We want to sell a battery-powered multirotor drone that sprays crops, under our own name and through our farm machinery dealers. The buyers are spraying contractors and larger farms. They work from a pick-up at the field's edge, and a dealer should be able to change a motor, an arm or a blade with hand tools. A contract maker will build 20,000 a year. It has its own casting, moulding, machining, sheet, tube, welding, painting and electronics lines, and the usual suppliers of composites, forgings, rubber, motors and sensors.

It has to carry 100 L (100 kg) of liquid and put out at least 25 L/min over a swath of up to 10 m. One charge must empty a full tank at that rate and bring the machine home. At full throttle it should lift 1.6 times its loaded weight, and if one motor quits it must come down under control. Keep it under 85 kg with the battery but no liquid, and under 1.05 m high on its feet. It folds by hand, without tools, to less than 1.5 m wide, not counting the propeller blades. It must know if an arm has been left unlocked. The pilot needs to see how much liquid is left, and a hand must fit through the filling opening for cleaning. It should hold its height over the crop and sense obstacles ahead and behind. It lives in pesticide and fertiliser and gets hosed down every day.

It must take our field battery: 52 V, 41 Ah, 14.7 kg, 146 x 330 mm in plan and 300 mm high without the handle. The pack hangs from a lug on each narrow end, 255 mm above its base, and is lifted straight out.

# The design

**What 100 litres asks of the airframe**

I allow 75 kg empty, so take-off mass is 175 kg and hover thrust is 175 x 9.81 = 1,717 N. Full throttle is 1.6 times that, or 687 N, say 690, at each of four corners. This is the load case for arms, hinges and roots.

**Lift and arms**

1. **Four coaxial pairs.** Eight 1,575 mm rotors in a flat ring need a diagonal of 1,575 / sin 22.5° = 4.1 m. Stacked in pairs they take 2.33 m. Four single rotors would be simpler, but one dead motor would bring the machine down. Neighbouring upper discs clear each other by about 62 mm.

2. **Hover power.** Ideal power is 1,717^1.5 / √(2 x 1.225 x 7.8) = 16.3 kW. At an assumed 68% overall efficiency that is 24 kW, or 460 A at 52 V.

3. **Direct-drive motors.** On average a motor takes about 3 kW at 1,750 rpm, so its torque is 3,000 x 0.9 / 183.3 = 14.7 N m, against 15 rated and 26 peak. Thrust 1.6 times higher needs 23.5 N m. The stator is 155 x 16 mm. The shaft is 17 mm, in two sealed 6003 bearings.

4. **Hinged blades in glass-filled nylon.** Each blade turns on a 10 mm shoulder bolt, 57 mm from the shaft, so it straightens in flight and folds by hand. At 2,300 rpm it pulls 0.43 kg x 241² x 0.32 m = 8.0 kN. The yoke's bored seat takes about half: 4,000 / (10 x 5) = 80 MPa. The pull therefore stays off the M8 thread.

5. **Carbon arms that hinge 600 mm from the rotors.** Hinged at the frame, a front arm would be 882 mm long and fold its motors back to 660 mm behind the rotors' middle, well past the tank. With the hinge further out, all motors fold in beside the tank and nose. Front arms swing back and rear arms forward, each by 136°. The worst tube section is the rear stub, 60 x 2 mm, where it leaves its root: 690 N x 0.908 m / 5,114 mm³ = 123 MPa.

6. **A latch opposite the pivot.** At full thrust the hinge sees 687 x 0.6 = 412 N m, and in hover 412 / 1.6 = 258. Its fork and tongue are estimated at 108 MPa in hover, so at 108 x 1.6 = 173 at full thrust. Die-cast A380 would yield at about 160, and a broken hinge drops the machine. Both are therefore forged in 7075-T73, which yields at about 385 MPa and resists stress corrosion round the pressed pins. A pivot bolt alone would let the joint work loose, so a forged lever hooks over an eccentric pin on the other side and draws the two end faces together. A sprung catch locks the lever. The lever is drawn in 7075-T6 and holds pressed pins too, so it must change to T73. The catch carries a magnet, and a reed switch in the arm closes only when the catch is behind the pin.

**Battery above, liquid below**

7. **A frame built round the pack.** Two extruded side tubes and two channel beams leave an opening of 154 x 360 mm for the 146 x 330 mm battery. It drops in from above onto a blade socket, and its lugs rest on two moulded guides. Each arm root takes four M6 into the side tube and four through the beam's web. At a rear root 690 x 1.008 x cos 40° = 533 N m acts over rows 80 mm apart, or 1.7 kN a bolt.

8. **The tank hangs on the legs.** Hung from the frame, it would compete with the battery for the same members. Instead, 30 x 2 mm crossbars between the legs carry it on four load cells, which also tell the pilot what is left. The liquid's centre lies nearer the rear bar. At 1.6 g each rear cell takes about 560 N, well inside its 100 kg rating, and the bar sees 560 x 147 / 1,155 = 71 MPa. A hard landing with a full tank reaches the cells' rating at 1.6 x 981 / 560 = 2.8 g; cells, bars and legs must be worked out for it.

9. **A rotation-moulded HDPE tank with a 3.2 mm wall.** It wraps under the battery and rises behind it to the filler. Deep channels at front and rear hold the spray box and flow meter. Blow moulding would stretch the wall thin round these channels. The 127 mm opening admits a hand once its strainer is lifted out.

10. **Bent tube legs.** Each side is one 34 x 2 mm tube, bent soft at 76 mm radius and then aged. The track is 704 mm.

**Spray in the downwash**

11. **Two spinning discs, not a nozzle boom.** A boom as wide as the swath could not fold beside the machine. Two folding lances put the discs 1.83 m apart, each about 0.23 m from a rear rotor's axis in plan, so the downwash spreads the droplets.

12. **Sized for 15 L/min a side.** The 74 mm disc needs 0.25 kg/s x 880 rad/s x 0.037² = 0.30 N m at 8,400 rpm, which is 265 W from a 300 W motor. Two pumps with 200 W canned wet-rotor motors, which need no shaft seal, hang on one outlet tee. Hoses are 12 x 9 mm, and three 15 L/min vents let air in.

**Wires, hoses and sensors**

- The power board stands in the rear beam. Each arm gets two 25 mm² leads for 115 A and a screened signal cable. They pass through the hinge over rounded mouths.
- One finned controller case on each arm serves both motors and sits in their downwash.
- The signal board stands in the front beam. The spray system has its own 30 A fuse, and the avionics have two fused feeds.
- The main radar stands on the nose; the cameras and height radar are in it. Another radar looks back from the rear crossbar.
- Hoses and disc leads run inside the lance rods.

**How 20,000 a year are made**

- Die-cast A380: roots, leg sockets, lance knuckles, mounts, motor bases and bells, yokes, clamps, controller cases and tray. All have draft; seats, faces, holes and the bells' vent grooves are machined.
- Extruded 6063: side tubes and beams, with screw ports in the section.
- 6061 tube: legs, crossbars and lance rods.
- Forged 7075: latch levers, hinge forks and hinge tongues. Forks and tongues have under 1° of draft, so they need precision dies with ejectors. They are forged solid; machining their bores costs more than coring a casting.
- Injection-moulded: blades in two shots, shells, nose, pump parts, and tank fittings that are welded on.
- Stamped 5052: leg straps and blade keepers.
- EPDM: seals, bushes and feet.
- Bought: carbon tubes, stators and magnet rings, bearings, pump drives, atomizer motors, valves, load cells, sensors, plugs and fasteners.

**Order of assembly**

1. Join side tubes and beams; add leg straps, roots, stubs and hinge forks.
2. Screw in both boards from the open battery bay.
3. Bolt on the legs.
4. Weld and fit out the tank with pumps, cells and crossbars. Lift it in from below and clamp the bars to the legs.
5. Build the lances on their knuckles.
6. Build motors and controllers on the bench, then the arms. Hang the arms, plug them in and fit the latches.
7. Fit tray, modules, nose, covers and radar.
8. Fit propellers, strainer, cap and battery.

For service, a motor comes off with four radial screws and one plug, and a blade with its shoulder bolt. An arm comes off with its hinge bolt, once its leads' contacts are out of the plugs under the covers and the leads are drawn out of the frame.

**Check against the brief**

- 100 kg payload: at 75 kg empty the motors on average hover with it inside their rating, but the rear ones may run about 3% over it until the tank begins to empty. The hinges are estimated at 108 of 385 MPa. Their strength and the motors' heat are to be tested. 100 L: estimated below the neck; to be tested by filling.
- 25 L/min: to be tested. At 30 L/min the lines are estimated to take 1.7 bar, of about 2 expected from the pumps.
- 10 m swath: to be tested.
- One charge per tank: 4 min at 480 A uses 32 of 41 Ah; to be tested.
- 1.6 times lift: the motors average 23.5 of 26 N m, but near 80 kg empty a rear one needs up to 15.9 x 1.6 = 25.4. The forged hinges are estimated at 173 of 385 MPa at full thrust, and a rear one at up to 187. The pack must give about 460 x 1.6^1.5 = 930 A, which the buyer has yet to confirm. To be tested, the hinges under load and the motors for thrust.
- One motor out: its partner can give about 0.88 of an average pair's share, or 26 / (2 x 15.9) = 0.82 of a rear pair's near 80 kg empty, and the neighbouring pairs must make up the rest; to be tested.
- Under 85 kg: not shown, as 75 kg is an allowance. The parts must be added up and weighed. Harness weight could bring it near 80, which would put the average motor about 1% over its rating in a full hover.
- Under 1.05 m high: met, 945 mm.
- Under 1.5 m folded: met, 1.30 m over the motors.
- Folding without tools: met. Unlocked arm sensed: met by the switch.
- Liquid left: met by four load cells. Hand-wide opening: met, 127 mm.
- Height holding and obstacles: sensors fitted; to be tested.
- Chemicals and washing: to be tested. Solvents and spray oils can craze the polycarbonate lids and swell the EPDM filler gasket; if they do, both need another material.
- Field battery: met in size, with 1.5 mm clearance at the guides and 1.8 mm past the board screws' heads. The connector, rails and latches drawn on the pack are assumed, and the buyer must confirm them.
- Hand-tool service: met, though an arm takes longest because of its leads.
- 20,000 a year: processes chosen for it; not costed.

Weak spots, all still open and to be settled before release:

- The hinges' 173 MPa at full thrust is only an estimate, and a broken one drops the machine. Fork, tongue and lever must pass load and fatigue tests before release.
- Hover with a full tank leaves no torque in hand on the motors' rating. The liquid sits 80 mm behind the rotors' middle, which moves the balance back by up to 80 x 100 / 175 = 46 mm and puts up to 14.7 x (1 + 46 / 824) = 15.5 N m on each rear motor. Near 80 kg empty it is up to 14.7 x (180 + 80 x 100 / 824) / 175 = 15.9 N m, but spraying brings it down to 14.7 x 80 / 175 = 6.7, which heats the motor like a steady √((15.9² + 15.9 x 6.7 + 6.7²) / 3) = 11.6 N m; a heat test must still show it. If it fails, the stator must be taller.
- Damp blades are estimated to flutter near 3,100 rpm, against 2,300 at peak torque; a spin test must confirm the gap.
- Blade tips pass the tank at an estimated 34 mm and the legs at 22 mm. Arm flex and hinge play must be set against both, and the legs moved if 22 mm is too little.
- Stowed blades must be flexed past each other by hand. A trial must show that this does them no harm, or their parking angles must change.

design.py (build123d, millimetres) builds the pieces and their assembly, and ends with product, the parts list, where each made piece names the folder of its shop programs. Its other words: bodies: what moves as one, the first standing still; joins: how the copies of a body hold; joints: a tree, each at 0 in the pose drawn; stops: copies that meet at the end of a range; followers: pushed along until they touch; springs: their two ends; order: each copy with the way it comes from, and how far; show: about six seconds of the product at work; carries: the load of its use; yearly: how many are made in a year; spec: the ratings, loads, sizes and flows of such a product; drives: what moves each axis; tools: tool points with their payload; balances: it walks, flies, swims or balances; harnesses: wires and cables with their ends, holds and runs, cut to length. Part 1 of 5:

FILE: design.py
"""Folding coaxial crop-spraying drone: 100 L tank, eight 62 inch rotors. +x is the nose, +y its left."""
import functools
from math import asin, atan2, cos, degrees, hypot, radians, sin, sqrt, tan

from build123d import *


# Layout
WHEELBASE, ROTOR_D, HEIGHT = 2330, 1575, 945
ARM_Z = 678
FRONT_SWEEP, REAR_SWEEP = 47, 40  # the arms' angles from the fore-and-aft line
POD_TILT = 3  # the rotor axes lean inward
CORNERS = [(1, -1), (1, 1), (-1, 1), (-1, -1)]
CORNER_NAMES = ["front right", "front left", "rear left", "rear right"]
SIDES, SIDE_NAMES = (-1, 1), ("right", "left")
UPPER_TURNS = [1, -1, 1, -1]  # +1 is anticlockwise from above; the lower rotors turn the other way
BLADE_HEADINGS = [(282, 105), (287, 74), (194, 0), (235, 47), (53, 238), (1, 167), (33, 188), (347, 173)]

# Centre frame
FRAME_X, FRAME_L, FRAME_W, FRAME_H = 85, 274, 440, 96
SIDE_W, SIDE_WALL, SIDE_CHORD, CRUSH_TUBE = 40, 2, 5, (10, 2)  # walls and crush tubes
PORT_Y, PORT_Z = 13, 40  # screw ports of the side tubes
BEAM_W, BEAM_WEB, BEAM_WALL = 60, 4, 2.5
BEAM_PORT_X, BEAM_PORT_Z = 53, 22
CABLE_SLOT_L, BEAM_SLOT_L, CABLE_SLOT_H = 46, 38, 56
EDGING_T, EDGING_LIP, EDGING_START, EDGING_GLUE = 0.8, 1.8, 6, 0.04
FLOOR_HOLE, FLOOR_HOLE_D = (-27, 159), 32  # way out for the spray lead and the antennas' leads
ROOT_FLANGE, ROOT_L, ROOT_SEAT, ROOT_D, ROOT_PIN = 7, 100, 50, 69, 84
ROOT_BOLT_Y = (131, 146)  # two pairs of bolts pass an arm's bending to the cross beam
STRAP_W, STRAP_T, STRAP_TOP, STRAP_BOLT_X, STRAP_BOLT_V = 42, 4, 34, 11, 580
GUIDE_H, GUIDE_SCREW_X = 34, 56

# Arms, hinges and latches
ARM_L = 600  # from the hinge faces to the rotor axis
STUB_D, TUBE_D, TUBE_WALL, BOND = 60, 54, 2, 0.2
FORK_L, FORK_SEAT, TONGUE_L, TONGUE_SEAT, SOCKET_PIN = 85, 30, 80, 25, 68
PIVOT_Y, PIVOT_D, EAR_R, FOLD = 46, 12, 14.5, 136
TONGUE_EAR, FORK_EAR, TONGUE_PLATE, FORK_PLATE = (15, 24.5), (25.6, 32.5), (17.5, 24.5), (25.6, 31.5)  # the lower ears and latch lugs take the arm's bending as a pull
PIVOT_THREAD, STOP_R, LUG_BACK = (10, 16), (21, 22.7), -60  # the bolt's M10; where the tongue's finger meets the folding stop; the lugs' outer edge
LATCH_PIVOT, LATCH_PIN, LATCH_PIN_D, LATCH_LUG = (-14, -46), (22, -46), 8, (7, 13)
LEVER_L, LEVER_W, LEVER_BACK, LEVER_FREE, LEVER_OPEN = 131, 40, -62, 45, 150
HOOK_BACK, HOOK_FLOOR, HOOK_X = -76, 5, (8, 38, 70)  # the lever is deeper round the hook, which carries the arm's bending
LATCH_CAM_D, LATCH_THROW, HOOK_LEAN = 9, 0.4, 2  # the eccentric pin is pressed in at the angle that gives 90 N on the lever, which shuts past dead centre
CATCH_X, CATCH_L, CATCH_TRAVEL, CATCH_Y, CATCH_PINS = 78, 20, 10, -37.8, (62, 108)
CATCH_RAMP = [(19.5, -40.7), (26.5, -33)]  # the pin pushes the catch back along it
DETECTOR_X, MAGNET_X, MAGNET_D, MAGNET_L, MAGNET_PRESS = 12, 33, 6, 5, 0.18  # the switch in the tongue closes only when the catch is behind the pin
MOUTH_R, THROAT_R = 4.5, 18  # the cables' way out of a folded hinge is rounded

# Motors and propellers
MOUNT_H, MOUNT_W, MOUNT_SOCKET, MOUNT_SEAT, MOUNT_PIN, MOUNT_DRAFT = 100, 104, 104, 42, 66, 0.8
COVER_SCREW_Y = 11
MOTOR_D, MOTOR_H, RING_PIN_D, RING_PIN_L = 168, 69, 3, 8
SPIGOT_D, SPIGOT_L, MOTOR_SCREW_Z = 94, 15.5, -10  # a motor's spigot enters the mount, and is screwed from outside
STATOR_D, STATOR_BORE, STATOR_Z, STATOR_H, SLOTS, POLES = 155, 116, 27, 16, 36, 42
RING_Z, RING_H, RING_BORE = 23, 28, 163
SHAFT_D, BEARING_D, BEARING_W, BEARING_Z = 17, 35, 10, (-10, 34)  # bearings 6003-2RS, with C4 play for seats that stay tight when hot
CLIP_D, CLIP_T, PILOT_D = 12, 1.3, 22  # DIN 6799 size 12
LEAD_R, LEAD_ANGLE, LEAD_SLOT, LEAD_LIP = 69.5, 135, (18, 27, 7), 0.8  # where the phase leads leave the base
VENT_Z, VENT_H, VANES = (54, 61), 4.5, 30
BELL_RIB_T, BELL_RIB_H, BELL_RIB_R = 3.2, (18, 7), 3  # the ribs are deep and rounded at the hub, where the propeller rocks the bell in forward flight
DRAIN_R, DRAIN_D = 52, 4  # each pocket between a base's spokes drains outside the mount
BLADE_PIVOT, BLADE_ROOT_T, BLADE_ROOT_W, BLADE_ROOT_L, WASHER_T, BLADE_BOLT_D = 57, 18, 40, 27, 1.5, 10
BLADE_DRAFT, BLADE_LAND, BLADE_BUSH_D, BLADE_BORE = 1.5, 1, 14, 13.92  # the trailing edge's land
YOKE_T, YOKE_POST, YOKE_POST_D, KEEPER_T = 9, (24, 15), 11, 4
# A blade bolt's shoulder (ISO 7379, 10 mm) stands in a bored seat, which takes the blade's pull off its thread. The thread's boss hangs in a hole of the bell
BLADE_BOLT_SEAT, BLADE_BOLT_THREAD, YOKE_BOSS_D = 5, 13, 17
# The sections are thickest near the nose, which brings mass and stiffness forward to the lift, so that the blade holds its pitch
BLADE_ROWS = [  # from the pivot: station, leading edge, chord, thickness, its place as a share of the chord, pitch, rise
    (48, 20, 45, 16.5, 0.33, 2, 0), (72, 23, 58, 15, 0.28, 6, 0), (110, 31, 85, 13.5, 0.2, 11, 1), (155, 37, 104, 12.5, 0.17, 14, 2),
    (220, 37, 103, 12, 0.17, 13, 3), (320, 34, 93, 10.5, 0.17, 10.5, 4), (440, 29, 79, 8.8, 0.17, 8, 5), (560, 24, 66, 6.8, 0.17, 6.5, 6),
    (650, 20, 57, 5, 0.17, 5.5, 7), (700, 16, 50, 3.6, 0.17, 5, 7), (ROTOR_D / 2 - BLADE_PIVOT, 6, 38, 2.2, 0.2, 5, 7)]
# A blade is moulded in two shots, to be free of voids. The core's root: station, half width, thickness; its corners, in multiples of the thickest place
CORE_ROOT, CORE_SHARES, CORE_BACK, CORE_ROWS = [(-17, 7, 6), (-12.5, 14, 6), (-5, 17, 6), (BLADE_ROOT_L, 17, 6), (37, 16.5, 6)], (0.2, 0.8, 1.8, 3), 0.8, 9

# Speed controllers, along the arm from the rotor axis
ESC_X, ESC_L, ESC_H, ESC_BACK, ESC_RIM, ESC_TOP, LENS_L = -203, 186, 108, 48, 55, 84, 20
ESC_BOARD_Y, ESC_BOARD, ESC_BOARD_HOLES = 52.5, (174, 100), [(x, z) for x in (-64, 62) for z in (-36, 36)]
ESC_LID_SCREWS = [(x, z) for x in (-55, 76) for z in (-48.5, 48.5)]
ESC_SADDLES, ESC_POST_Z, ESC_CABLE_X, ESC_CABLE_D = (-78, 76), 35, -30, 32.4
ESC_BOARD_T, POWER_PIN_D, PHASE_PIN_D, PHASE_Z, PHASE_PITCH = 2, 7, 4.2, 24, 8  # the boards' holes for the sockets' pins
ESC_POWER_PADS, ESC_SIGNAL_PADS = [(ESC_CABLE_X, 7.5), (ESC_CABLE_X, -7.5)], [(ESC_CABLE_X + x, y) for x in (-10.5, 10.5) for y in (3, 0, -3)]
GASKET_T, GASKET_SQUEEZE = 1.2, 0.3  # the lid's gasket as squeezed, and by how much
# The plugs' soft bodies seal on their leads, in the lid's ports and in the case's bush
PORT, PORT_AXIS, PORT_L, MOTOR_PLUG_L, ESC_PLUG_D, ESC_PLUG_Z = (28, 13, 5), 66.5, 3, 12, 25, (24, 46)
PHASE_PADS = {side: [(72, side * (PHASE_Z + PHASE_PITCH * k)) for k in (-1, 0, 1)] for side in SIDES}
SHELL_X, SHELL_R, CLIP_X = (-306, -78), 37, -294

# Landing gear; v runs up the leaning plane of a leg frame
TRACK, LEG_LEAN, FOOT_Z = 704, 12.5, 23
LEG_D, LEG_WALL, SOCKET_DEPTH = 34, 2, 60
LEG_BEND_R = 76  # as tight as the alloy bends
FRONT_FOOT, FRONT_RAKE, FRONT_LEG_L = 341, 11.5, 530
REAR_FOOT, REAR_RAKE, REAR_LEG_L = -447, -33, 652
SKID_RISE, SKID_RAMP = 50, 29
BUMPER_AT, BUMPER_D, BUMPER_BORE, BUMPER_L = 255, 50, 33.3, 45
FOOT_L = 30
BAR_D, BAR_WALL, FRONT_BAR_Z, REAR_BAR_Z, BAR_GAP = 30, 2, 380, 300, 22
CLAMP_GAP, CLAMP_BOSS, LEG_BOLT = 0.3, 8, 22
BAR_PEG_D, CLAMP_PEG_X = 6, -50
KNUCKLE_BOLT_X, KNUCKLE_BOSS = 32, 20  # a bolt through both halves pins the lance's knuckle and draws them onto it
CELL_Y, CELL_SHOULDER, CELL_SCREWS = (122, 94), 21.5, (20, 23)
# A cell's pin reaches through the tank's wall into a closed socket. The rubber bush bears in the wall's plane, and the tank floats 3 mm at each end
CELL_PIN_D, CELL_REACH, PAD_D, PAD_DEPTH, BUSH_D, BUSH_Z = 16, 50, 34, 22, 28, (-10, 7, 10)

# Tank: each block is wrapped round balls at these centres, mirrored in y
TANK_WALL, TANK_R, TANK_COVE, TANK_EDGE, TANK_TOP, TANK_FRONT, TANK_REAR = 3.2, 25, 6, 9, 712, 232, -228
NECK_X, NECK_D, NECK_BORE, NECK_TOP, NECK_PITCH = -240, 196, 127, 738, 4  # the bore is a hole saw's
CHANNEL_X, RECESS_X = -205, 208  # floors of the rear channel and the front recess
BELLY = [(TANK_REAR + TANK_R, 195, 258), (TANK_REAR + TANK_R, 195, 440), (-150, 220, 216), (100, 220, 218), (-150, 100, 180), (20, 100, 196),
         (TANK_FRONT - TANK_R, 178, 256), (TANK_FRONT - TANK_R, 205, 285), (TANK_FRONT - TANK_R, 208, 418), (195, 180, 474), (-190, 180, 474),
         (-85, 260, 388), (120, 260, 388), (-85, 260, 256), (120, 260, 256)]
TOWER = [(x, y, z) for x, y, low in [(-93, 125, 362), (-205, 222, 362), (-238, 222, 362), (-380, 93, 475)] for z in (low, TANK_TOP - TANK_R)] + [(-312, 128, 362)]  # the corners clear the rear rotors
BROW = [(150, 172, 437), (262, 168, 437), (254, 155, 466), (150, 155, 466)]
HAUNCH = [(x, 100, z) for x, z in [(-130, 440), (-130, 580), (-50, 580), (-25, 440)]]  # between the tower and the battery
SUMP_Y = 50
SUMP = [(x, SUMP_Y, z) for x, z in [(-150, 215), (-55, 215), (-150, 163), (-118, 131), (-78, 135)]]
CHANNEL = [(CHANNEL_X - 15, 38, 150), (CHANNEL_X - 15, 38, 500), (-430, 80, 515), (-430, 80, 150)]
RECESS = [(RECESS_X + 15, 62, 150), (RECESS_X + 15, 62, 560), (330, 115, 150), (330, 115, 560)]
POCKET = [(x, y, z) for x, y0, y1, top in [(-212, 84, 116, 236), (-262, 72, 128, 262)] for y in (y0, y1) for z in (150, top)]
PANEL = [(x, y, z) for x0, x1, y, low in [(-42, 78, 281, 352), (-68, 104, 318, 282)] for x in (x0, x1) for z in (low, 560)]  # sunk in each flank, over a sloping ledge
OUTLET_MID, OUTLET_L = (-134, 147), 20
VENTS, VENT_R, CAP_BOSS_H, EYE_HEADING = (200, 255, 310), 68, 32, 277.5

# Pumps and plumbing
PIPE_THREAD, PIPE_THREAD_L, TEE_RUN, TEE_BRANCH = 36, 13, 35, 42  # M36 x 2; from the tee's middle to the threaded ends that it joins
# A union: the tee's spigot swivels in the threaded end on an O-ring, and the collar's shoulder draws a ring in the tee's groove against that end
TEE_D, TEE_BORE, TEE_SPIGOT, TEE_RIBS, UNION_BORE = 28, 20, 11, (-12, -4, 4, 12), 28.6
UNION_RING, UNION_SEAL_Z, COLLAR_Z, COLLAR_THREAD = (26.6, 32.6, 1.5), -6, (-10, 12), -0.7  # z from the threaded end toward the tee
TAPER = 0.065  # draft each way from its size, over a thread that is cut on a moulding
PIPE_NOSE = [(PIPE_THREAD / 2 - less, z) for less, z in ((TAPER, 2.6), (1.25, 1.4), (1.3, 0))]  # a plain lead before the thread
PUMP_L, PUMP_D, PUMP_BOLT_R, PUMP_OUTLET, PUMP_LEAN = 48, 54, 31, (40, 8, 32), 14
BRACKET_L, BRACKET_T, BRACKET_Z = 82, 4, 142
BOSS_H = 12  # weld bosses on the tank
METER_Z, METER_SCREW_Y, GAUGE_SCREW_Y = 390, 30, 26
HUB_Z, HUB_W, HUB_H, HUB_D, HUB_SCREW_Y = 268, 132, 62, 22, 53
HUB_POTTING, HUB_PORT_Y, HUB_PITCH, HUB_PLUG = 3, -17, 3, (20, 14)
COUPLING_Y, COUPLING_BACK = 183, 32

# Lances, along the rod from the pivot
LANCE_L, LANCE_HEADING, LANCE_FOLD = 636, 121, 123.8
KNUCKLE_FACE, LANCE_PIVOT, KNUCKLE_EAR, CAM_FLAT, CAM_R = 42.5, (-20, 80), (15.2, 21), 16, 19
ROD_D, ROD_WALL, ROD_X = 25, 2, (40, 462)
LANCE_ROOT_D, LANCE_ROOT_L, SLEEVE_D, SLEEVE_L, RETAINER_X = 31, 88, 54, 62, (70, 112)
HEAD_X, HEAD_W, HEAD_PEG_X, HEAD_SCREWS = 415, 44, 440, [(494, 24), (494, -21), (606, 10)]
HEAD_OUTLINE = [(448, -20), (448, 20), (486, 37), (560, 33), (660, 6), (660, -34), (478, -32)]
VALVE_X, VALVE_L, VALVE_PEGS, FEED_Z = 530, 36, [(537, -11), (559, -9)], -21
HOSE_D, HOSE_BORE, STEM_D, BARB_D = 12, 9, 9.3, 10.4
FEED_X, FEED_L, EAR_CLAMP_W = VALVE_X + VALVE_L + 1, 50, 6
FEED_BORE, FEED_SLOT = 7, (5, 9)  # the valve's and the atomizer's passages, for 15 L/min a side
STUD_L = 7  # the M3 ends of the pumps' and atomizers' shafts
RING_TOP, DISC_Z, DISC_D = -49, -98, 74
ATOMIZER_R, ATOMIZER_SCREW_Z, ATOMIZER_SEAT, ATOMIZER_THREAD = 17, -38, 19.5, 7  # an M3 through each half shell holds the motor against its torque

# Battery, nose and boards
BATTERY, BATTERY_Z = (146, 330, 300), 505
BOARD_T, BOARD_STANDOFF, BOARD_HOLE_Y, BOARD_HOLE_Z, SOCKET_Y, SOCKET_Z = 1.6, 18, 138, 645, 60, 715
TERMINAL_Y, TERMINAL_Z = 24, 722
PEG_D = 3  # for the pegs of Mini-Fit and Micro-Fit headers
POWER_BOARD_T, COVER_TOP, REAR_COVER_SCREW_Y = 3.2, 768, 52
PILLAR_L, TRAY_T, TRAY_WALL, TRAY_POSTS = 105, 3, 4.5, [(246, 80), (246, -80), (352, 52), (352, -52)]
TRAY_SCREWS, COVER_SCREW_X = [(side * 76, z) for side in SIDES for z in (674, 716)], 72
RADAR_X, RADAR_D, RADAR_BOLT, RADOME_SCREW, DECK_Z = 292, 114, (40, 14), 32, 772
RTK_X, RTK_Y, RTK_Z = 203, 164, 778
NOSE_R, SHELL_WALL = 8, 2.2
NOSE_SEAM = [(100, 727), (235, 727), (480, 692)]
NOSE_UPPER = [(417, 52, 701), (270, 160, 722), (235, 190, 727), (172, 190, 727), (174, 85, DECK_Z - NOSE_R), (250, 85, DECK_Z - NOSE_R), (350, 42, DECK_Z - NOSE_R)]
NOSE_LOWER = [(417, 52, 701), (270, 160, 722), (238.5, 112, 726.5), (392, 45, 601), (398.25, 63, 626), (340, 60, 601), (268, 148, 642), (241, 108, 642)]

# Supply, and the nets on the pins of the boards' plugs
VOLTS, ARM_AMPS, PHASE_AMPS, SPRAY_AMPS, PUMP_AMPS, LANCE_AMPS = 52, 115, 74, 20, 3.9, 5.9  # in the hover with a full tank
TRUNK_PINS = ["VAUX"] * 4 + ["VFEED1"] + ["GND"] * 5
FEED_PINS = ["VFEED2", "GND"]
SPRAY_PINS = ["VAUX"] * 4 + ["AUX_H"] + ["GND"] * 4 + ["AUX_L"]
RADIO_PINS, SENSOR_PINS = [[rail, "GND", "NAV_H", "NAV_L"] for rail in ("+12V_RADIO", "+12V_SENSORS")]
RADAR_PINS = ["VRADAR", None, "GND", "NAV_H", "NAV_L"]
FLIGHT_PINS = ["+12V_FLIGHT1", "GND", "+12V_FLIGHT2", "GND", "NAV_H", "NAV_L", "AUX_H", "AUX_L"]
THROTTLE_PINS = ["RIGHT_H", "RIGHT_L", "LEFT_H", "LEFT_L"] + [f"PWM{m + 1}" for m in range(8)]
CONTROLLER_PINS = ["CAN_H", "CAN_L", "PWM_A", "PWM_B", "LATCH", "GND"]
PUMP_PINS = ["VPUMP1", "GND", "PUMP1", "+12V", "GND", "VPUMP2", "GND", "PUMP2", "LEVEL", None]
FRONT_BAR_PINS = ["+12V", "GND", "CELL1", "VLAMP", "+12V", "GND", "CELL2", "LAMP"]
REAR_BAR_PINS = [net for n in "12" for net in ("VLANCE" + n, "GND", "DISC" + n, "VALVE" + n, "+12V", "GND", f"CELL{int(n) + 2}", "+12V", "GND", "FLOW" + n, "AUX_" + "HL"[n > "1"])]


def arm_pins(k):
    """The last pin takes the cable's screen."""
    bus = SIDE_NAMES[CORNERS[k][1] > 0].upper()
    return [bus + "_H", bus + "_L", f"PWM{2 * k + 1}", f"PWM{2 * k + 2}", "GND"]


FRAME_TOP = ARM_Z + FRAME_H / 2
FRAME_FRONT, FRAME_REAR = FRAME_X + FRAME_L / 2, FRAME_X - FRAME_L / 2
SIDE_Y, BEAM_L = (FRAME_W - SIDE_W) / 2, FRAME_W - 2 * SIDE_W
STRAP_X = FRAME_L / 2 - BEAM_PORT_X
BOARD_X = FRAME_L / 2 - BEAM_W + BEAM_WALL + BOARD_STANDOFF
TRAY_Z = DECK_Z - SHELL_WALL - PILLAR_L - TRAY_T
ROTOR_XY = WHEELBASE / 2 / sqrt(2)
PITCH = {3: 0.5, 4: 0.7, 5: 0.8, 6: 1, 8: 1.25, 10: 1.5, 14: 2}
X, Y, Z = Vector(1, 0, 0), Vector(0, 1, 0), Vector(0, 0, 1)
CUT = Mode.SUBTRACT
FLIP = Rot(180, 0, 0)
ACROSS = Plane((0, 0, 0), (1, 0, 0), (0, 1, 0))  # looks along +y; for outlines that are symmetric in z


# Features

def polar(r, angle, centre=(0, 0)):
    return centre[0] + r * cos(radians(angle)), centre[1] + r * sin(radians(angle))


def four(x, y):
    return [(x, y), (-x, y), (-x, -y), (x, -y)]


def figure(points, r=0):
    """A closed outline; r, or a point's third number, rounds the corners."""
    face = Face(Wire.make_polygon([p[:2] for p in points]))
    for p in points:
        if radius := p[2] if len(p) > 2 else r:
            face = face.fillet_2d(radius, [face.vertices().sort_by_distance((*p[:2], 0))[0]])
    return face


def oblong(w, h, r=0, x=0, y=0):
    return figure([(x + u, y + v) for u, v in four(w / 2, h / 2)], r)


def prism(face, z0, z1, draft=0, on=Plane.XY):
    """The outline drawn from z0 to z1 over a plane, narrowing by the draft."""
    way = Z if z1 > z0 else -Z
    solid = Solid.extrude(face, way * abs(z1 - z0))
    if draft:
        solid = solid.draft([f for f in solid.faces() if abs(f.normal_at().Z) < 0.5], Plane((0, 0, 0), z_dir=way), draft)
    return solid.moved(on.location * Pos(0, 0, z0))


def pad(face, z0, z1, draft=0, on=Plane.XY, mode=Mode.ADD):
    add(prism(face, z0, z1, draft, on), mode=mode)


def peg(at, way, length, d, draft=0):
    plane, tip = Plane(Vector(at), z_dir=way), d / 2 - length * tan(radians(draft))
    return Solid.make_cone(d / 2, tip, length, plane) if draft else Solid.make_cylinder(d / 2, length, plane)


def bosses(places, way, length, d, draft=0):
    add([peg(at, way, length, d, draft) for at in places])


def bores(places, way, length, d, draft=0):
    add([peg(at, way, length, d, draft) for at in places], mode=CUT)


def spun(profile, on=Plane.XY):
    """A solid of revolution about a plane's normal, from (radius, height) points."""
    return Solid.revolve(Plane.XZ * figure(profile), 360, Axis.Z).moved(on.location)


def turned(profile, on=Plane.XY, mode=Mode.ADD):
    add(spun(profile, on), mode=mode)


def wrapped(centres, r, mirrored=True):
    """The faceted block with rounded edges that is wrapped round balls of radius r."""
    points = {(x, side * y, z) for x, y, z in centres for side in (SIDES if mirrored else (1,))}
    with BuildPart() as block:
        ConvexPolyhedron(sorted(points))
        offset(amount=r, kind=Kind.ARC)
    return block.part.solid()


def hole(at, along, depth, d=0, tap=0, thread=0, ream=False):
    """One machined hole, for the model and for the programs. thread: its length in a blind hole."""
    return dict(at=Vector(at), along=Vector(along), depth=depth, d=d or tap - PITCH[tap], tap=tap, thread=thread, ream=ream)


def drilled(holes):
    add([peg(h["at"], h["along"], h["thread"] or h["depth"], h["tap"] or h["d"]) for h in holes], mode=CUT)
    if blind := [peg(h["at"], h["along"], h["depth"], h["d"]) for h in holes if h["thread"]]:
        add(blind, mode=CUT)


def seat(at, out, x=None):
    return Plane(Vector(at), x_dir=x, z_dir=out).location


def spot(place, *point):
    return (place * Pos(*point)).position


def aim(place, way):
    return spot(place, *way) - place.position


def sweep_of(end):
    return FRONT_SWEEP if end > 0 else REAR_SWEEP


def arm_reach(end):
    """From the frame's end face to the rotor axis, along the arm."""
    return (ROTOR_XY - end * FRAME_X - FRAME_L / 2) / cos(radians(sweep_of(end)))


def leg_plane(side):
    return Pos(0, side * TRACK / 2, FOOT_Z) * Rot(90 + side * LEG_LEAN, 0, 0)


def leg_axis(end, length):
    """In the leg plane: the place so far up a leg, with y along it."""
    foot, rake = (FRONT_FOOT, FRONT_RAKE) if end > 0 else (REAR_FOOT, REAR_RAKE)
    return Pos(foot, 0) * Rot(0, 0, rake) * Pos(0, length)


def leg_mouth(end):
    return leg_axis(end, FRONT_LEG_L if end > 0 else REAR_LEG_L)


def crossing(end, side):
    """Where a crossbar meets a leg: the point, and the way up the leg."""
    foot = leg_plane(side) * leg_axis(end, 0)
    up = aim(foot, Y)
    return foot.position + up * (((FRONT_BAR_Z if end > 0 else REAR_BAR_Z) - FOOT_Z) / up.Z), up


# Centre frame

def side_tube_section():
    w, h = SIDE_W / 2 - SIDE_WALL, FRAME_H / 2 - SIDE_CHORD
    quarter = [(w, 34.5, 2), (7.5, 34.5, 4), (7.5, h, 2)]
    half = quarter + [(-u, v, r) for u, v, r in quarter[::-1]]
    with BuildSketch() as section:
        RectangleRounded(SIDE_W, FRAME_H, 7)
        add(figure(half + [(-u, -v, r) for u, v, r in half]), mode=CUT)
        with Locations(four(PORT_Y, PORT_Z)):
            Circle(2.5, mode=CUT)
    return section.face()


SIDE_PORTS = [hole((end * FRAME_L / 2, y, z), -end * X, 22, tap=6, thread=17) for end in SIDES for y, z in four(PORT_Y, PORT_Z)]
SIDE_HOLES = [hole((x, side * SIDE_W / 2, z), Y * -side, SIDE_WALL, d) for x, z in four(STRAP_X, BEAM_PORT_Z) for side, d in zip(SIDES, (5.5, CRUSH_TUBE[0] + 0.2))]
GUIDE_HOLES = [hole((end * x, 0, FRAME_H / 2), -Z, SIDE_CHORD + 1, tap=4) for end in SIDES for x in (GUIDE_SCREW_X, COVER_SCREW_X)]


def make_side_tube():
    with BuildPart() as part:
        pad(side_tube_section(), -FRAME_L / 2, FRAME_L / 2, on=Plane.YZ)
        for end in SIDES:
            pad(oblong(2 * CABLE_SLOT_L, CABLE_SLOT_H, 8, end * FRAME_L / 2), -SIDE_W, 0, on=ACROSS, mode=CUT)
        drilled(SIDE_PORTS + SIDE_HOLES + GUIDE_HOLES)
    return part.part


def make_slot_edging():
    """A channel over the cut edge of a side tube's cable slot, where the leads bear; x = 0 is the tube's end, z = 0 the middle of its wall."""
    def slot(grown):
        return oblong(2 * (CABLE_SLOT_L + grown), CABLE_SLOT_H + 2 * grown, 8 + grown)

    half = SIDE_WALL / 2
    with BuildPart() as part:
        pad(slot(EDGING_LIP) - slot(-EDGING_T), -half - EDGING_T, half + EDGING_T)
        pad(slot(2 * EDGING_LIP) - slot(-EDGING_GLUE), -half - EDGING_GLUE, half + EDGING_GLUE, mode=CUT)
        split(bisect_by=Plane.YZ.offset(-EDGING_START), keep=Keep.BOTTOM)
    return part.part


def make_crush_tube():
    """Takes a frame screw's pull across the hollow of a side tube."""
    d, wall = CRUSH_TUBE
    return make_ring(d - 2 * wall, d, SIDE_W - SIDE_WALL)


def beam_section():
    h, inner = FRAME_H / 2, BEAM_WALL - BEAM_W
    with BuildSketch() as section:
        add(figure([(0, h, 1), (-BEAM_WEB, h, 1), (-BEAM_WEB, BEAM_WALL - h, 0.4), (inner, BEAM_WALL - h, 3), (inner, h, 1), (-BEAM_W, h, 1), (-BEAM_W, -h, 5), (0, -h, 1)]))
        for side in SIDES:
            add(oblong(10.5, 10, 3, -BEAM_PORT_X - 0.25, side * BEAM_PORT_Z))
        with Locations([(-BEAM_PORT_X, side * BEAM_PORT_Z) for side in SIDES]):
            Circle(2.1, mode=CUT)
    return section.face()


BEAM_PORTS = [hole((-BEAM_PORT_X, y, z), Y * (-y / abs(y)), 20, tap=5, thread=14) for y, z in four(BEAM_L / 2, BEAM_PORT_Z)]
BEAM_WEB_HOLES = [hole((0, y, z), -X, BEAM_WEB, 6.6) for pair in ROOT_BOLT_Y for y, z in four(pair, PORT_Z)] + [
    hole((0, y, z - ARM_Z), -X, BEAM_WEB, 5.2) for y, z in TRAY_SCREWS]
BEAM_WALL_HOLES = [hole((-BEAM_W, side * y, z - ARM_Z), X, BEAM_WALL, 4.5) for side in SIDES for y, z in [(BOARD_HOLE_Y, BOARD_HOLE_Z), (SOCKET_Y, SOCKET_Z)]] + [
    hole((FLOOR_HOLE[0], side * FLOOR_HOLE[1], -FRAME_H / 2), Z, BEAM_WALL, FLOOR_HOLE_D) for side in SIDES]


def make_cross_beam():
    with BuildPart() as part:
        pad(beam_section(), -BEAM_L / 2, BEAM_L / 2, on=Plane.XZ)
        for side in SIDES:
            pad(oblong(2 * BEAM_SLOT_L, CABLE_SLOT_H, 12, side * BEAM_L / 2), -10, 1, on=Plane.YZ, mode=CUT)
        drilled(BEAM_PORTS + BEAM_WEB_HOLES + BEAM_WALL_HOLES)
    return part.part


def root_face(end):
    """In an arm root: the frame's end face, with x out of it and y from the aircraft's middle."""
    return Rot(0, 0, -sweep_of(end)) * Pos(0, arm_reach(end) * sin(radians(sweep_of(end))) - ROTOR_XY)


ROOT_BOLTS = [(y, side * PORT_Z) for y in (*ROOT_BOLT_Y, SIDE_Y - PORT_Y, SIDE_Y + PORT_Y) for side in SIDES]
ROOT_EDGES = (ROOT_BOLT_Y[0] - 9, 238)


def root_holes(end):
    face = root_face(end)
    return [hole(spot(face, 0, y, z), aim(face, X), ROOT_FLANGE, 6.6) for y, z in ROOT_BOLTS] + [hole((ROOT_PIN, 35, 0), -Y, 8, tap=3)]


def make_arm_root(end, cast=False):
    face = root_face(end)
    with BuildPart() as part:
        bosses([(-45, 0, 0)], X, ROOT_L + 45, ROOT_D + 1, 0.7)
        split(bisect_by=Plane(face.position, z_dir=aim(face, X)))
        flange = oblong(ROOT_EDGES[1] - ROOT_EDGES[0], FRAME_H, 0, sum(ROOT_EDGES) / 2)
        add(prism(flange, 0, ROOT_FLANGE, 3, Plane.YZ).moved(face))
        bores([(ROOT_SEAT + 1, 0, 0)], -X, 100, STUB_D - 2 * TUBE_WALL, -0.9)
        if cast:
            bores([(ROOT_L, 0, 0)], -X, ROOT_L - ROOT_SEAT - 0.5, STUB_D - 0.4, 0.8)
        else:
            add(tube_seat(ROOT_L, ROOT_SEAT, STUB_D), mode=CUT)
            drilled(root_holes(end))
    return part.part


def tube_seat(mouth, floor, d):
    """The bored seat of a bonded tube along x, with its lead-in."""
    r, way = (d + BOND) / 2, 1 if floor > mouth else -1
    return spun([(0, mouth), (r + 0.5, mouth), (r, mouth + 0.5 * way), (r, floor), (0, floor)], Plane.YZ)


def make_front_root():
    return make_arm_root(1)


def make_rear_root():
    return make_arm_root(-1)


def make_stub(end):
    """Roll-wrapped carbon tube, along x from the frame's end face."""
    hinge = arm_reach(end) - ARM_L
    with BuildPart() as part:
        bosses([(ROOT_SEAT, 0, 0)], X, hinge - FORK_SEAT - ROOT_SEAT, STUB_D)
        bores([(0, 0, 0)], X, hinge, STUB_D - 2 * TUBE_WALL)
        bores([(ROOT_PIN, 0, 0), (hinge - SOCKET_PIN, 0, 0)], Y, STUB_D, 3.2)
    return part.part


def make_cable_seal(bore):
    """A rubber diaphragm that closes a tube and grips the arm's cables."""
    r = bore / 2 + 0.65
    with BuildPart() as part:
        turned([(9.3, 0), (r, 0), (r - 0.1, 8), (r - 1.2, 10), (r - 2.8, 10), (r - 3.2, 3, 1), (12.5, 3, 1), (12.1, 10), (9.5, 10)])
    return part.part


def make_stub_seal():
    return make_cable_seal(STUB_D - 2 * TUBE_WALL)


def make_arm_seal():
    return make_cable_seal(TUBE_D - 2 * TUBE_WALL)


def make_battery_guide():
    """Stands on a side tube; +y is outboard. The battery's lugs rest on its top."""
    with BuildPart() as part:
        pad(oblong(84, 44, 6, 0, -11.5), 0, GUIDE_H, 3)
        fillet(part.edges().group_by(Axis.Z)[-1], 3)
        pad(oblong(2 * GUIDE_SCREW_X + 18, 18, 6), 0, 3, 2)
        pad(oblong(79, 39, 3.5, 0, -11.5), 0, GUIDE_H - 2.5, 3, mode=CUT)
        bores([(end * GUIDE_SCREW_X, 0, 0) for end in SIDES], Z, 3, 4.5, -2)
    return part.part


# Arm hinge: the end faces meet at x = 0, the pivot lies at +y and the latch at -y

def hinge_plates(outline, z0, z1):
    """A pair of plates, above and below, that thin away from the end face."""
    lean = 100 * tan(radians(0.7))
    side = figure([(-100, z0 + lean), (0, z0), (100, z0 + lean), (100, z1 - lean), (0, z1), (-100, z1 - lean)])
    plate = (prism(outline, z0 - 1, z1 + 1) & prism(side, -100, 100, on=Plane.XZ)).solid()
    add([plate, plate.mirror(Plane.XY)])


def ear(points=()):
    """The round about the pivot, with the plate that carries it."""
    with BuildSketch() as outline:
        if points:
            add(figure(points))
        with Locations((0, PIVOT_Y)):
            Circle(EAR_R)
    return outline.face()


FORK_HOLES = [hole((0, PIVOT_Y, 38), -Z, 76, PIVOT_D + 0.05, ream=True), hole((*LATCH_PIVOT, 14), -Z, 28, LATCH_PIN_D - 0.03, ream=True),
              hole((-SOCKET_PIN, 35, 0), -Y, 8, tap=3)]
TONGUE_HOLES = [hole((0, PIVOT_Y, 31), -Z, 62, PIVOT_D + 0.05, ream=True), hole((LATCH_PIN[0], LATCH_PIN[1] - LATCH_THROW, 14), -Z, 28, LATCH_CAM_D - 0.03, ream=True),
                hole((SOCKET_PIN, 32, 0), -Y, 8, tap=3), hole((DETECTOR_X, -32, 0), Y, 8, 3.4)]
FORK_BORE, TONGUE_BORE = 57, 52


def cable_mouth(bore, way):
    """A trumpet on the pivot's side of a bore."""
    r = THROAT_R
    return spun([(0, -1), (r + MOUTH_R, -1), (r + MOUTH_R, 0), (r, 0.2, MOUTH_R), (r - 1.4, 22), (0, 22)], Plane((0, bore / 2 + 0.3 - r, 0), x_dir=-Y, z_dir=way))


def make_hinge_fork(forged=False):
    """Forged solid, like the tongue; the bores are machined."""
    stop = [polar(r, 90 + FOLD, (0, PIVOT_Y)) for r in (STOP_R[0], 40)]
    with BuildPart() as part:
        bosses([(0, 0, 0)], -X, FORK_L, 69, 0.8)
        hinge_plates(ear([(0, -8), (0, PIVOT_Y), polar(EAR_R, 120, (0, PIVOT_Y)), (-78, 15, 6), (-78, -6, 4)]), *FORK_PLATE)
        hinge_plates(ear(), *FORK_EAR)
        hinge_plates(figure([(0, 19), (0, 24.3), (-63, 22.7), (-63, 19)]), FORK_PLATE[0] - 3, FORK_PLATE[0] + 2)  # blunts the die's edge under the plates
        hinge_plates(figure([(0, 14), (0, stop[0][1] + 0.2), *stop]), TONGUE_PLATE[0], TONGUE_PLATE[0] + 4)
        hinge_plates(figure([(0, -29), (-54, -29), (-23, LUG_BACK + 0.4, 8), (0, LUG_BACK)]), *LATCH_LUG)
        if not forged:
            bores([(0, 0, 0)], -X, FORK_SEAT + 1, FORK_BORE, 1.5)
            add(cable_mouth(FORK_BORE, -X), mode=CUT)
            add(tube_seat(-FORK_L, -FORK_SEAT, STUB_D), mode=CUT)
            drilled(FORK_HOLES)
    return part.part


def make_hinge_tongue(forged=False):
    with BuildPart() as part:
        bosses([(0, 0, 0)], X, TONGUE_L, 63.5, 0.8)
        hinge_plates(ear([(0, 10), (74, 12), (74, 18), (10, PIVOT_Y + EAR_R, 6), (5, PIVOT_Y + STOP_R[1] - 0.8, 2), (0, PIVOT_Y + STOP_R[1])]), *TONGUE_PLATE)
        hinge_plates(ear(), *TONGUE_EAR)
        hinge_plates(figure([(0, -26), (0, LUG_BACK), (30, LUG_BACK + 0.5, 8), (53, -26)]), *LATCH_LUG)
        if not forged:
            bores([(0, 0, 0)], X, TONGUE_SEAT + 1, TONGUE_BORE, 2)
            add(cable_mouth(TONGUE_BORE, X), mode=CUT)
            add(tube_seat(TONGUE_L, TONGUE_SEAT, TUBE_D), mode=CUT)
            drilled(TONGUE_HOLES)
    return part.part


LEVER_HOLES = [hole((*LATCH_PIVOT, 21), -Z, 42, LATCH_PIN_D + 0.05, ream=True)] + [hole((x, CATCH_Y + 2.1, 21), -Z, 42, 3.97, ream=True) for x in CATCH_PINS]


def lever_hollows():
    """The channel, its open tail and the hook, as forged."""
    x, y = LATCH_PIN
    tail, floor = HOOK_X[0], HOOK_BACK + HOOK_FLOOR
    channel = figure([(-85, -12.1), (-25, -15.3), (-25, 15.3), (-85, 12.1)])
    room = figure([(-30, -85), (tail + 5.2, -85), (tail + 6, floor), (HOOK_X[1] - 1, floor, 20), (HOOK_X[2] - 1, LEVER_BACK + 3, 20), (LEVER_L - 3.9, LEVER_BACK + 3, 1), (LEVER_L - 2.1, -25), (-30, -25)])
    hook = figure([(4, -25), (x - 4, y - 2.6, 2.5), (x + 2.2, y - 2.6, 2.5), (x + 3.5, -25)])
    return [(prism(channel, -40, 150, on=Plane.YZ) & prism(room, -30, 30)).solid(), prism(hook, -30, 30)]


def make_latch_lever(forged=False):
    x, y = LATCH_PIVOT
    w = LEVER_W / 2
    with BuildPart() as part:
        with BuildSketch():
            add(figure([(x, y + 10), polar(10, 225, LATCH_PIVOT), (HOOK_X[0], HOOK_BACK, 10), (HOOK_X[1], HOOK_BACK, 20), (HOOK_X[2], LEVER_BACK, 20), (LEVER_L - 0.9, LEVER_BACK, 4),
                        (LEVER_L, y), (LEVER_L - 0.3, -31.5, 1), (50, -31.5, 8), (40, y + 10, 8)]))
            with Locations(LATCH_PIVOT):
                Circle(10)
        extrude(amount=w, both=True)
        pad(figure([(HOOK_BACK - 1, 1.65 - w, 3), (y, -w), (-29, 0.9 - w), (-29, w - 0.9), (y, w), (HOOK_BACK - 1, w - 1.65, 3)]), -40, 150, on=Plane.YZ, mode=Mode.INTERSECT)
        add(lever_hollows(), mode=CUT)
        pad(oblong(CATCH_L + CATCH_TRAVEL, 19, 2, CATCH_X + (CATCH_L + CATCH_TRAVEL) / 2), LEVER_BACK + 3, LEVER_BACK - 1, -3, ACROSS, CUT)
        if not forged:
            with BuildSketch():
                with Locations(polar(10, 90 + HOOK_LEAN, LATCH_PIN)):
                    SlotCenterToCenter(20, LATCH_PIN_D, 90 + HOOK_LEAN)
            extrude(amount=w, both=True, mode=CUT)
            drilled(LEVER_HOLES)
    return part.part


PIN_SLOT = (2, 1.5)  # clocks the pin in the press


def make_latch_pin():
    """The origin lies on the axis of its middle; the ends, which the hook takes, stand off that axis."""
    with BuildPart() as part:
        Cylinder(LATCH_CAM_D / 2, 2 * LATCH_LUG[1])
        bosses([(0, LATCH_THROW, -LEVER_W / 2)], Z, LEVER_W, LATCH_PIN_D)
        pad(oblong(LATCH_CAM_D, PIN_SLOT[0], 0, 0, LATCH_THROW), LEVER_W / 2, LEVER_W / 2 - PIN_SLOT[1], mode=CUT)
    return part.part


def catch_ramp():
    """What the lead-in takes off the catch's nose."""
    (x0, y0), (x1, y1) = CATCH_RAMP
    return prism(figure([(x0, y0), (x1, y1), (x0 - 1, y1), (x0 - 1, y0)]), -6, 6)


def make_safety_catch():
    """Slides in the lever; its nose rides over the pin and shuts the hook behind it."""
    top, mid, tip, face = CATCH_Y - 3.5, CATCH_X + CATCH_L / 2, CATCH_RAMP[0][0], CATCH_RAMP[1][1]
    grown = 2 * (top - LEVER_BACK - 3) * tan(radians(1))
    with BuildPart() as part:
        pad(figure([(tip, -5.5), (48, -5.5, 2), (54, -13.5, 2), (116, -13.5, 2), (116, 13.5, 2), (54, 13.5, 2), (48, 5.5, 2), (tip, 5.5)]), CATCH_Y, top, 1, ACROSS)
        pad(oblong(CATCH_L + grown, 18.5 + grown, 3, mid), top, LEVER_BACK + 3, 1, ACROSS)
        pad(oblong(CATCH_L, 18.5, 3 - grown / 2, mid), LEVER_BACK + 3, LEVER_BACK - 5, 3, ACROSS)
        for side in SIDES:
            pad(oblong(58, 2.6, 0, 85, side * 11.9), top, LEVER_BACK + 3.2, 1, ACROSS)
            pad(oblong(52, 2.6, 0, 53.5, side * 4), top, LEVER_BACK + 3.2, 1, ACROSS)  # ribs on both faces carry a pull on the locked lever
            pad(oblong(27, 2.6, 0, tip + 13.5, side * 4), CATCH_Y, face, 1, ACROSS)
        bosses([(MAGNET_X, CATCH_Y, 0)], Y, face - CATCH_Y, MAGNET_D + 3.5, 1)
        bores([(MAGNET_X, face, 0)], -Y, MAGNET_L, MAGNET_D - MAGNET_PRESS)
        add(catch_ramp(), mode=CUT)
        pad(oblong(CATCH_L - 4, 14.5, 1.5, mid), CATCH_Y, LEVER_BACK - 2.5, 1, ACROSS, CUT)
    return part.part


def make_arm_tube():
    """Roll-wrapped carbon tube, along x from the rotor axis."""
    with BuildPart() as part:
        bosses([(-MOUNT_SEAT, 0, 0)], -X, ARM_L - TONGUE_SEAT - MOUNT_SEAT, TUBE_D)
        bores([(0, 0, 0)], -X, ARM_L, TUBE_D - 2 * TUBE_WALL)
        bores([(SOCKET_PIN - ARM_L, -40, 0)], Y, 80, 3.2)
        bores([(-MOUNT_PIN, 0, -40)], Z, 80, 3.2)
        pad(oblong(46, 26, 12, ESC_X + ESC_CABLE_X - 8), 0, 40, on=ACROSS, mode=CUT)
    return part.part


# Motor pod

MOTOR_FACES = [Rot(0, -POD_TILT, 0) * turn * Pos(0, 0, MOUNT_H / 2) for turn in (Location(), FLIP)]
MOUNT_ARM = Rot(0, POD_TILT, 0)  # the arm, as it lies in the mount
MOTOR_SCREW_R = MOUNT_W / 2 - (MOUNT_H / 2 + MOTOR_SCREW_Z - 3) * tan(radians(MOUNT_DRAFT))
MOTOR_SCREWS = [Rot(0, 0, 45 + 90 * k) * seat((MOTOR_SCREW_R, 0, MOTOR_SCREW_Z), X) for k in range(4)]
MOUNT_SCREW_HOLES = [hole(spot(face * screw, 0, 0), aim(face * screw, -Z), 7, 5.2) for face in (Pos(0, 0, MOUNT_H / 2), FLIP * Pos(0, 0, MOUNT_H / 2)) for screw in MOTOR_SCREWS]
MOUNT_HOLES = [hole(spot(MOUNT_ARM, -MOUNT_PIN, 0, side * 32), aim(MOUNT_ARM, Z * -side), 8, tap=3) for side in SIDES] + [
    hole((MOUNT_W / 2, side * COVER_SCREW_Y, 0), -X, 5, tap=3) for side in SIDES]


def octagon(width, r, diagonal=0):
    a, b = width / 2, (diagonal or width) / sqrt(2) - width / 2
    return figure([(a, b), (b, a), (-b, a), (-a, b), (-a, -b), (-b, -a), (b, -a), (a, -b)], r)


def mount_cores():
    """The socket is cored square to the rotors' axis, and bored at the tilt."""
    z = spot(MOUNT_ARM, -(MOUNT_SOCKET + MOUNT_SEAT) / 2, 0).Z
    return [peg((-MOUNT_SOCKET - 2, 0, z), X, MOUNT_SOCKET - MOUNT_SEAT, TUBE_D - 3.6, 0.8), peg((-MOUNT_SEAT - 2, 0, z), X, 10, 45, 3)]


def make_motor_mount(cast=False):
    """z is the rotors' axis."""
    h = MOUNT_H / 2 + 0.5 * cast
    with BuildPart() as part:
        for way in SIDES:
            pad(octagon(MOUNT_W, 10), 0, way * h, MOUNT_DRAFT)
        for way in SIDES:
            pad(octagon(MOUNT_W - 6.2, 7, SPIGOT_D - 1.4), way * h, 0, MOUNT_DRAFT, mode=CUT)
        add(peg((-30, 0, 0), -X, MOUNT_SOCKET - 30, 62.1, 0.3).moved(MOUNT_ARM))
        for way in SIDES:
            pad(figure([(4 - MOUNT_SEAT, -29.5), (-33, -33), (0, -33), (0, 33), (-33, 33), (4 - MOUNT_SEAT, 29.5)]), way * h, 0, 1, mode=CUT)
            pad(figure([(-13, way * 16, 5), (13, way * 16, 5), (16, way * 60), (-16, way * 60)]), 40, 60, on=Plane.YZ, mode=CUT)
        add(mount_cores(), mode=CUT)
        if not cast:
            add(tube_seat(-MOUNT_SOCKET, -MOUNT_SEAT, TUBE_D).moved(MOUNT_ARM), mode=CUT)
            for way in SIDES:
                bores([(0, 0, way * h)], Z * -way, SPIGOT_L + 0.5, SPIGOT_D)
            drilled(MOUNT_HOLES + MOUNT_SCREW_HOLES)
    return part.part


def make_mount_cover():
    """Lies on the mount's outer face, which falls away from its middle; z is outward."""
    fall = 46 * tan(radians(0.8))
    with BuildPart() as part:
        pad(oblong(36, 92, 5), -1, 3.5, 1.5)
        pad(oblong(30, 86, 3), 3.5, 2, 10, mode=CUT)
        pad(figure([(-46.1, -fall), (-46.1, -3), (46.1, -3), (46.1, -fall), (0, 0)]), -20, 20, on=Plane.YZ, mode=CUT)
        bores([(side * COVER_SCREW_Y, 0, -1) for side in SIDES], Z, 4, 3.4)
    return part.part


BASE_HOLES = [hole((*polar(83, a), 14.5), (*polar(-1, a), 0), 4, 3) for a in range(5, 360, 10)] + [
    hole((*polar(SPIGOT_D / 2, a), MOTOR_SCREW_Z), (*polar(-1, a), 0), 9, tap=5) for a in range(0, 360, 90)]
SPIGOT_FIT = SPIGOT_D - 0.05
BASE_FLOOR, HUB_TOP = 3, BEARING_Z[1] + BEARING_W


def make_motor_base(cast=False):
    """z = 0 is the face that bears on the mount; the leads leave at +x."""
    s, low, seat_r, carrier = 0.5 * cast, BEARING_Z[0], BEARING_D / 2 - 0.015, STATOR_BORE / 2 - 0.03
    if cast:
        bore = [(seat_r - 0.3, HUB_TOP + s), (seat_r - 0.7, BEARING_Z[1] + s), (15.6, BEARING_Z[1] + s), (15, -s), (seat_r - 0.7, -s), (seat_r - 0.3, low - s)]
    else:
        bore = [(seat_r + 0.4, HUB_TOP), (seat_r, HUB_TOP - 0.4), (seat_r, BEARING_Z[1]), (15.6, BEARING_Z[1]), (15, 0), (seat_r, 0), (seat_r, low + 0.4), (seat_r + 0.4, low)]
    spigot = [(SPIGOT_D / 2 - 3, 0), (SPIGOT_D / 2 - 2.5, -SPIGOT_L), (SPIGOT_FIT / 2 + 0.6 * s, -SPIGOT_L), (SPIGOT_FIT / 2 + 1.4 * s, 0)]
    with BuildPart() as part:
        turned(bore + [(21, low - s), (21.5, 0, 1), *spigot, (57, 0, 4), (82.6, 9, 3), (83, 19), (80.8, 19), (80.4, 10.6, 1),
                       (59.4, 3.2, 0.8), (59, STATOR_Z + s), (carrier + 1.4 * s, STATOR_Z + s), (carrier + 0.6 * s, STATOR_Z + STATOR_H), (55.8, STATOR_Z + STATOR_H), (55.1, BASE_FLOOR, 1),
                       (21.5, BASE_FLOOR, 1), (20.7, HUB_TOP + s)])
        spoke = (prism(oblong(37, 2.6, 0, 38.5), 2, 32, 1) & prism(figure([(15, 0), (60, 0), (60, 20), (15, 32)]), -5, 5, on=Plane.XZ)).solid()
        with PolarLocations(0, 8, 22.5):
            add(spoke)
        with PolarLocations(DRAIN_R, 8):
            add(peg((0, 0, BASE_FLOOR), -Z, BASE_FLOOR, DRAIN_D, 5), mode=CUT)
        add(prism(oblong(LEAD_SLOT[0] + 5, LEAD_SLOT[1] + 5, 8, LEAD_R), 9, LEAD_LIP, 3) - spun([(0, 2), (59.4, 2), (80.4, 9.5), (0, 9.5)]))
        pad(oblong(*LEAD_SLOT, LEAD_R), 12, -3, 2, mode=CUT)
        with PolarLocations(0, 4):
            add(prism(oblong(7, 9, 1, SPIGOT_D / 2 - 4.3), 0, -SPIGOT_L, 1.5))
        if not cast:
            drilled(BASE_HOLES)
    return part.part


def make_lead_grommet():
    """Lines the slot in a motor's base, and wedges in its taper."""
    w, h, r = LEAD_SLOT
    with BuildPart() as part:
        pad(oblong(w + 3, h + 3, r + 1.5), LEAD_LIP, LEAD_LIP - 2, 3)
        pad(oblong(w - 0.1, h - 0.1, r), LEAD_LIP, 10, 0.5)
        pad(oblong(w - 4.4, h - 4.4, r - 2.2), LEAD_LIP - 2, 10, -0.5, mode=CUT)
    return part.part


BELL_R, BELL_SEAT, BELL_RIM, VENT_FLOOR = 86.5, RING_Z + RING_H, RING_Z + RING_H - 8, 82

RING_FIT = MOTOR_D - 0.09  # the bell is shrunk on; three radial pins carry the torque and keep the ring centred when it is hot
RING_PINS = [Rot(0, 0, 30 + 120 * k) * seat((BELL_R - 0.1, 0, (BELL_RIM + BELL_SEAT) / 2), -X) for k in range(3)]
RING_PIN_HOLES = [hole(spot(pin, 0, 0, -0.1), aim(pin, Z), 6, RING_PIN_D - 0.02, ream=True) for pin in RING_PINS]
BELL_HOLES = [hole((x, y, MOTOR_H), -Z, 11, tap=5) for x, y in four(*YOKE_POST)]


def make_motor_bell(cast=False):
    """Two grooves turned through the skirt lay the fan's vanes open."""
    under, fit, register = MOTOR_H - 2.2, SHAFT_D / 2 - 0.02, RING_FIT / 2
    nose = HUB_TOP - 0.5 * cast
    bore = [(fit - 0.8, MOTOR_H), (fit - 0.3, nose)] if cast else [(fit, MOTOR_H), (fit, nose)]
    with BuildPart() as part:
        turned(bore + [(11.2, nose), (11.4, HUB_TOP + 1.5), (12.4, HUB_TOP + 2), (13, under, 1.5), (83, under), (83.6, BELL_RIM), (BELL_R, BELL_RIM), (BELL_R - 0.5, MOTOR_H, 1.5)])
        with PolarLocations(0, VANES):
            add(prism(oblong(10.5, 2.6, 0, 79.25), under + 0.5, BELL_SEAT + 0.5, 1.5))
        deep, shallow = [under - h for h in BELL_RIB_H]
        side = figure([(10, MOTOR_H), (76, MOTOR_H), (76, shallow), (46, shallow), (12.2, deep, BELL_RIB_R), (12.2, HUB_TOP + 2.2), (10, HUB_TOP + 2.2)])
        rib = (prism(oblong(64, BELL_RIB_T, 0, 43), under + 0.5, HUB_TOP, 1) & prism(side, -5, 5, on=Plane.XZ)).solid()
        with PolarLocations(0, 6):
            add(rib)
        bosses([(x, y, under) for x, y in four(*YOKE_POST)], -Z, 8.8, 11, 2)
        bosses([(end * BLADE_PIVOT, 0, under) for end in SIDES], -Z, 7, YOKE_BOSS_D + 6, 1.5)
        bores([(end * BLADE_PIVOT, 0, MOTOR_H) for end in SIDES], -Z, 10, YOKE_BOSS_D + 1, -3)
        if cast:
            bores([h["at"] for h in BELL_HOLES], -Z, 9, 3.6, 2)
        else:
            turned([(80, BELL_RIM), (register, BELL_RIM), (register, BELL_SEAT), (80, BELL_SEAT)], mode=CUT)
            for z in VENT_Z:
                turned([(VENT_FLOOR, z), (90, z), (90, z + VENT_H), (VENT_FLOOR, z + VENT_H)], mode=CUT)
            drilled(BELL_HOLES + RING_PIN_HOLES)
    return part.part


GROOVE_TOP, JOURNAL_D = BEARING_Z[0] - 0.2, SHAFT_D + 0.01  # end float, and an m5 seat for the bearings
SHAFT_END, CLIP_Z, SHAFT_TOP = BEARING_Z[0] - 5, GROOVE_TOP - CLIP_T - 0.03, MOTOR_H + 3
SHAFT_BORE = (10, 38)


def make_motor_shaft():
    r = JOURNAL_D / 2
    with BuildPart() as part:
        turned([(0, SHAFT_END), (r - 0.8, SHAFT_END), (r, SHAFT_END + 0.8), (r, CLIP_Z - 0.02), (CLIP_D / 2, CLIP_Z - 0.02), (CLIP_D / 2, GROOVE_TOP), (r, GROOVE_TOP), (r, MOTOR_H),
                (PILOT_D / 2, MOTOR_H), (PILOT_D / 2, SHAFT_TOP - 0.5), (PILOT_D / 2 - 0.5, SHAFT_TOP), (0, SHAFT_TOP)])
        bores([(0, 0, SHAFT_END)], Z, SHAFT_BORE[1], SHAFT_BORE[0])
    return part.part


def make_stator():
    with BuildPart() as part:
        turned([(STATOR_BORE / 2, STATOR_Z), (STATOR_D / 2, STATOR_Z), (STATOR_D / 2, STATOR_Z + STATOR_H), (STATOR_BORE / 2, STATOR_Z + STATOR_H)])
        coil = figure([(-4.8, -10), (-2.5, -13), (2.5, -13), (4.8, -10), (4.8, 10), (2.5, 13), (-2.5, 13), (-4.8, 10)])
        with PolarLocations(0, SLOTS):
            add(prism(Pos(0, STATOR_Z + STATOR_H / 2) * coil, 62, 75, on=Plane.YZ))
    return part.part


def make_magnet_ring():
    with BuildPart() as part:
        turned([(RING_BORE / 2, RING_Z), (MOTOR_D / 2, RING_Z), (MOTOR_D / 2, BELL_SEAT - 0.4), (MOTOR_D / 2 - 0.4, BELL_SEAT), (RING_BORE / 2, BELL_SEAT)])
        with PolarLocations(0, POLES):
            add(prism(oblong(4, 10, 0, STATOR_D / 2 + 2.6), STATOR_Z - 1, STATOR_Z + STATOR_H + 1))
        add([peg(pin.position, aim(pin, Z), RING_PIN_L, RING_PIN_D) for pin in RING_PINS], mode=CUT)
    return part.part


YOKE_H = YOKE_T + BLADE_ROOT_T + 2 * WASHER_T
YOKE_SEAT_Z = YOKE_T - BLADE_BOLT_SEAT
YOKE_BOSS_L, BLADE_BOLT_L = BLADE_BOLT_THREAD - YOKE_SEAT_Z, YOKE_H + KEEPER_T - YOKE_SEAT_Z
BLADE_Z = MOTOR_H + YOKE_T + WASHER_T + BLADE_ROOT_T / 2
YOKE_HOLES = [hole((end * BLADE_PIVOT, 0, YOKE_SEAT_Z), -Z, BLADE_BOLT_THREAD, tap=8) for end in SIDES]
YOKE_OUTLINE = [(BLADE_PIVOT + 17, -13, 12), (BLADE_PIVOT + 17, 13, 12), (33, 25, 8), (-33, 25, 8), (-BLADE_PIVOT - 17, 13, 12), (-BLADE_PIVOT - 17, -13, 12), (-33, -25, 8), (33, -25, 8)]
_post = (YOKE_POST[0] - BLADE_PIVOT, YOKE_POST[1])
BLADE_FOLD = round(degrees(atan2(_post[1], _post[0]) - asin((BLADE_ROOT_W + YOKE_POST_D - 0.4) / 2 / hypot(*_post))), 1)


def make_blade_yoke(cast=False):
    with BuildPart() as part:
        pad(figure(YOKE_OUTLINE), 0, YOKE_T, 3)
        bosses([(x, y, YOKE_T) for x, y in four(*YOKE_POST)], Z, YOKE_H - YOKE_T, YOKE_POST_D, 1.5)
        bosses([(end * BLADE_PIVOT, 0, 0) for end in SIDES], -Z, YOKE_BOSS_L, YOKE_BOSS_D, 2)
        pad(oblong(33, 38, 6), YOKE_T, 3.5, 5, mode=CUT)
        bores([(0, 0, 0)], Z, 4, PILOT_D + 0.15, -3)
        bores([(x, y, 0) for x, y in four(*YOKE_POST)], Z, YOKE_H, 5.3, -0.8)
        if cast:
            core = [(0, -YOKE_BOSS_L), (3.1, -YOKE_BOSS_L), (2.6, 0), (2.9, YOKE_SEAT_Z + 0.5), (4.3, YOKE_SEAT_Z + 0.5), (4.6, YOKE_T), (0, YOKE_T)]
            add([Pos(end * BLADE_PIVOT, 0) * spun(core) for end in SIDES], mode=CUT)
        else:
            bores([h["at"] for h in YOKE_HOLES], Z, BLADE_BOLT_SEAT, BLADE_BOLT_D)
            drilled(YOKE_HOLES)
    return part.part


KEEPER_HOLES = [(x, y, 5.5) for x, y in four(*YOKE_POST)] + [(end * BLADE_PIVOT, 0, BLADE_BOLT_D + 0.1) for end in SIDES] + [(0, 0, 26)]


def make_blade_keeper():
    with BuildPart() as part:
        pad(figure(YOKE_OUTLINE), 0, KEEPER_T)
        for x, y, d in KEEPER_HOLES:
            bores([(x, y, 0)], Z, KEEPER_T, d)
    return part.part
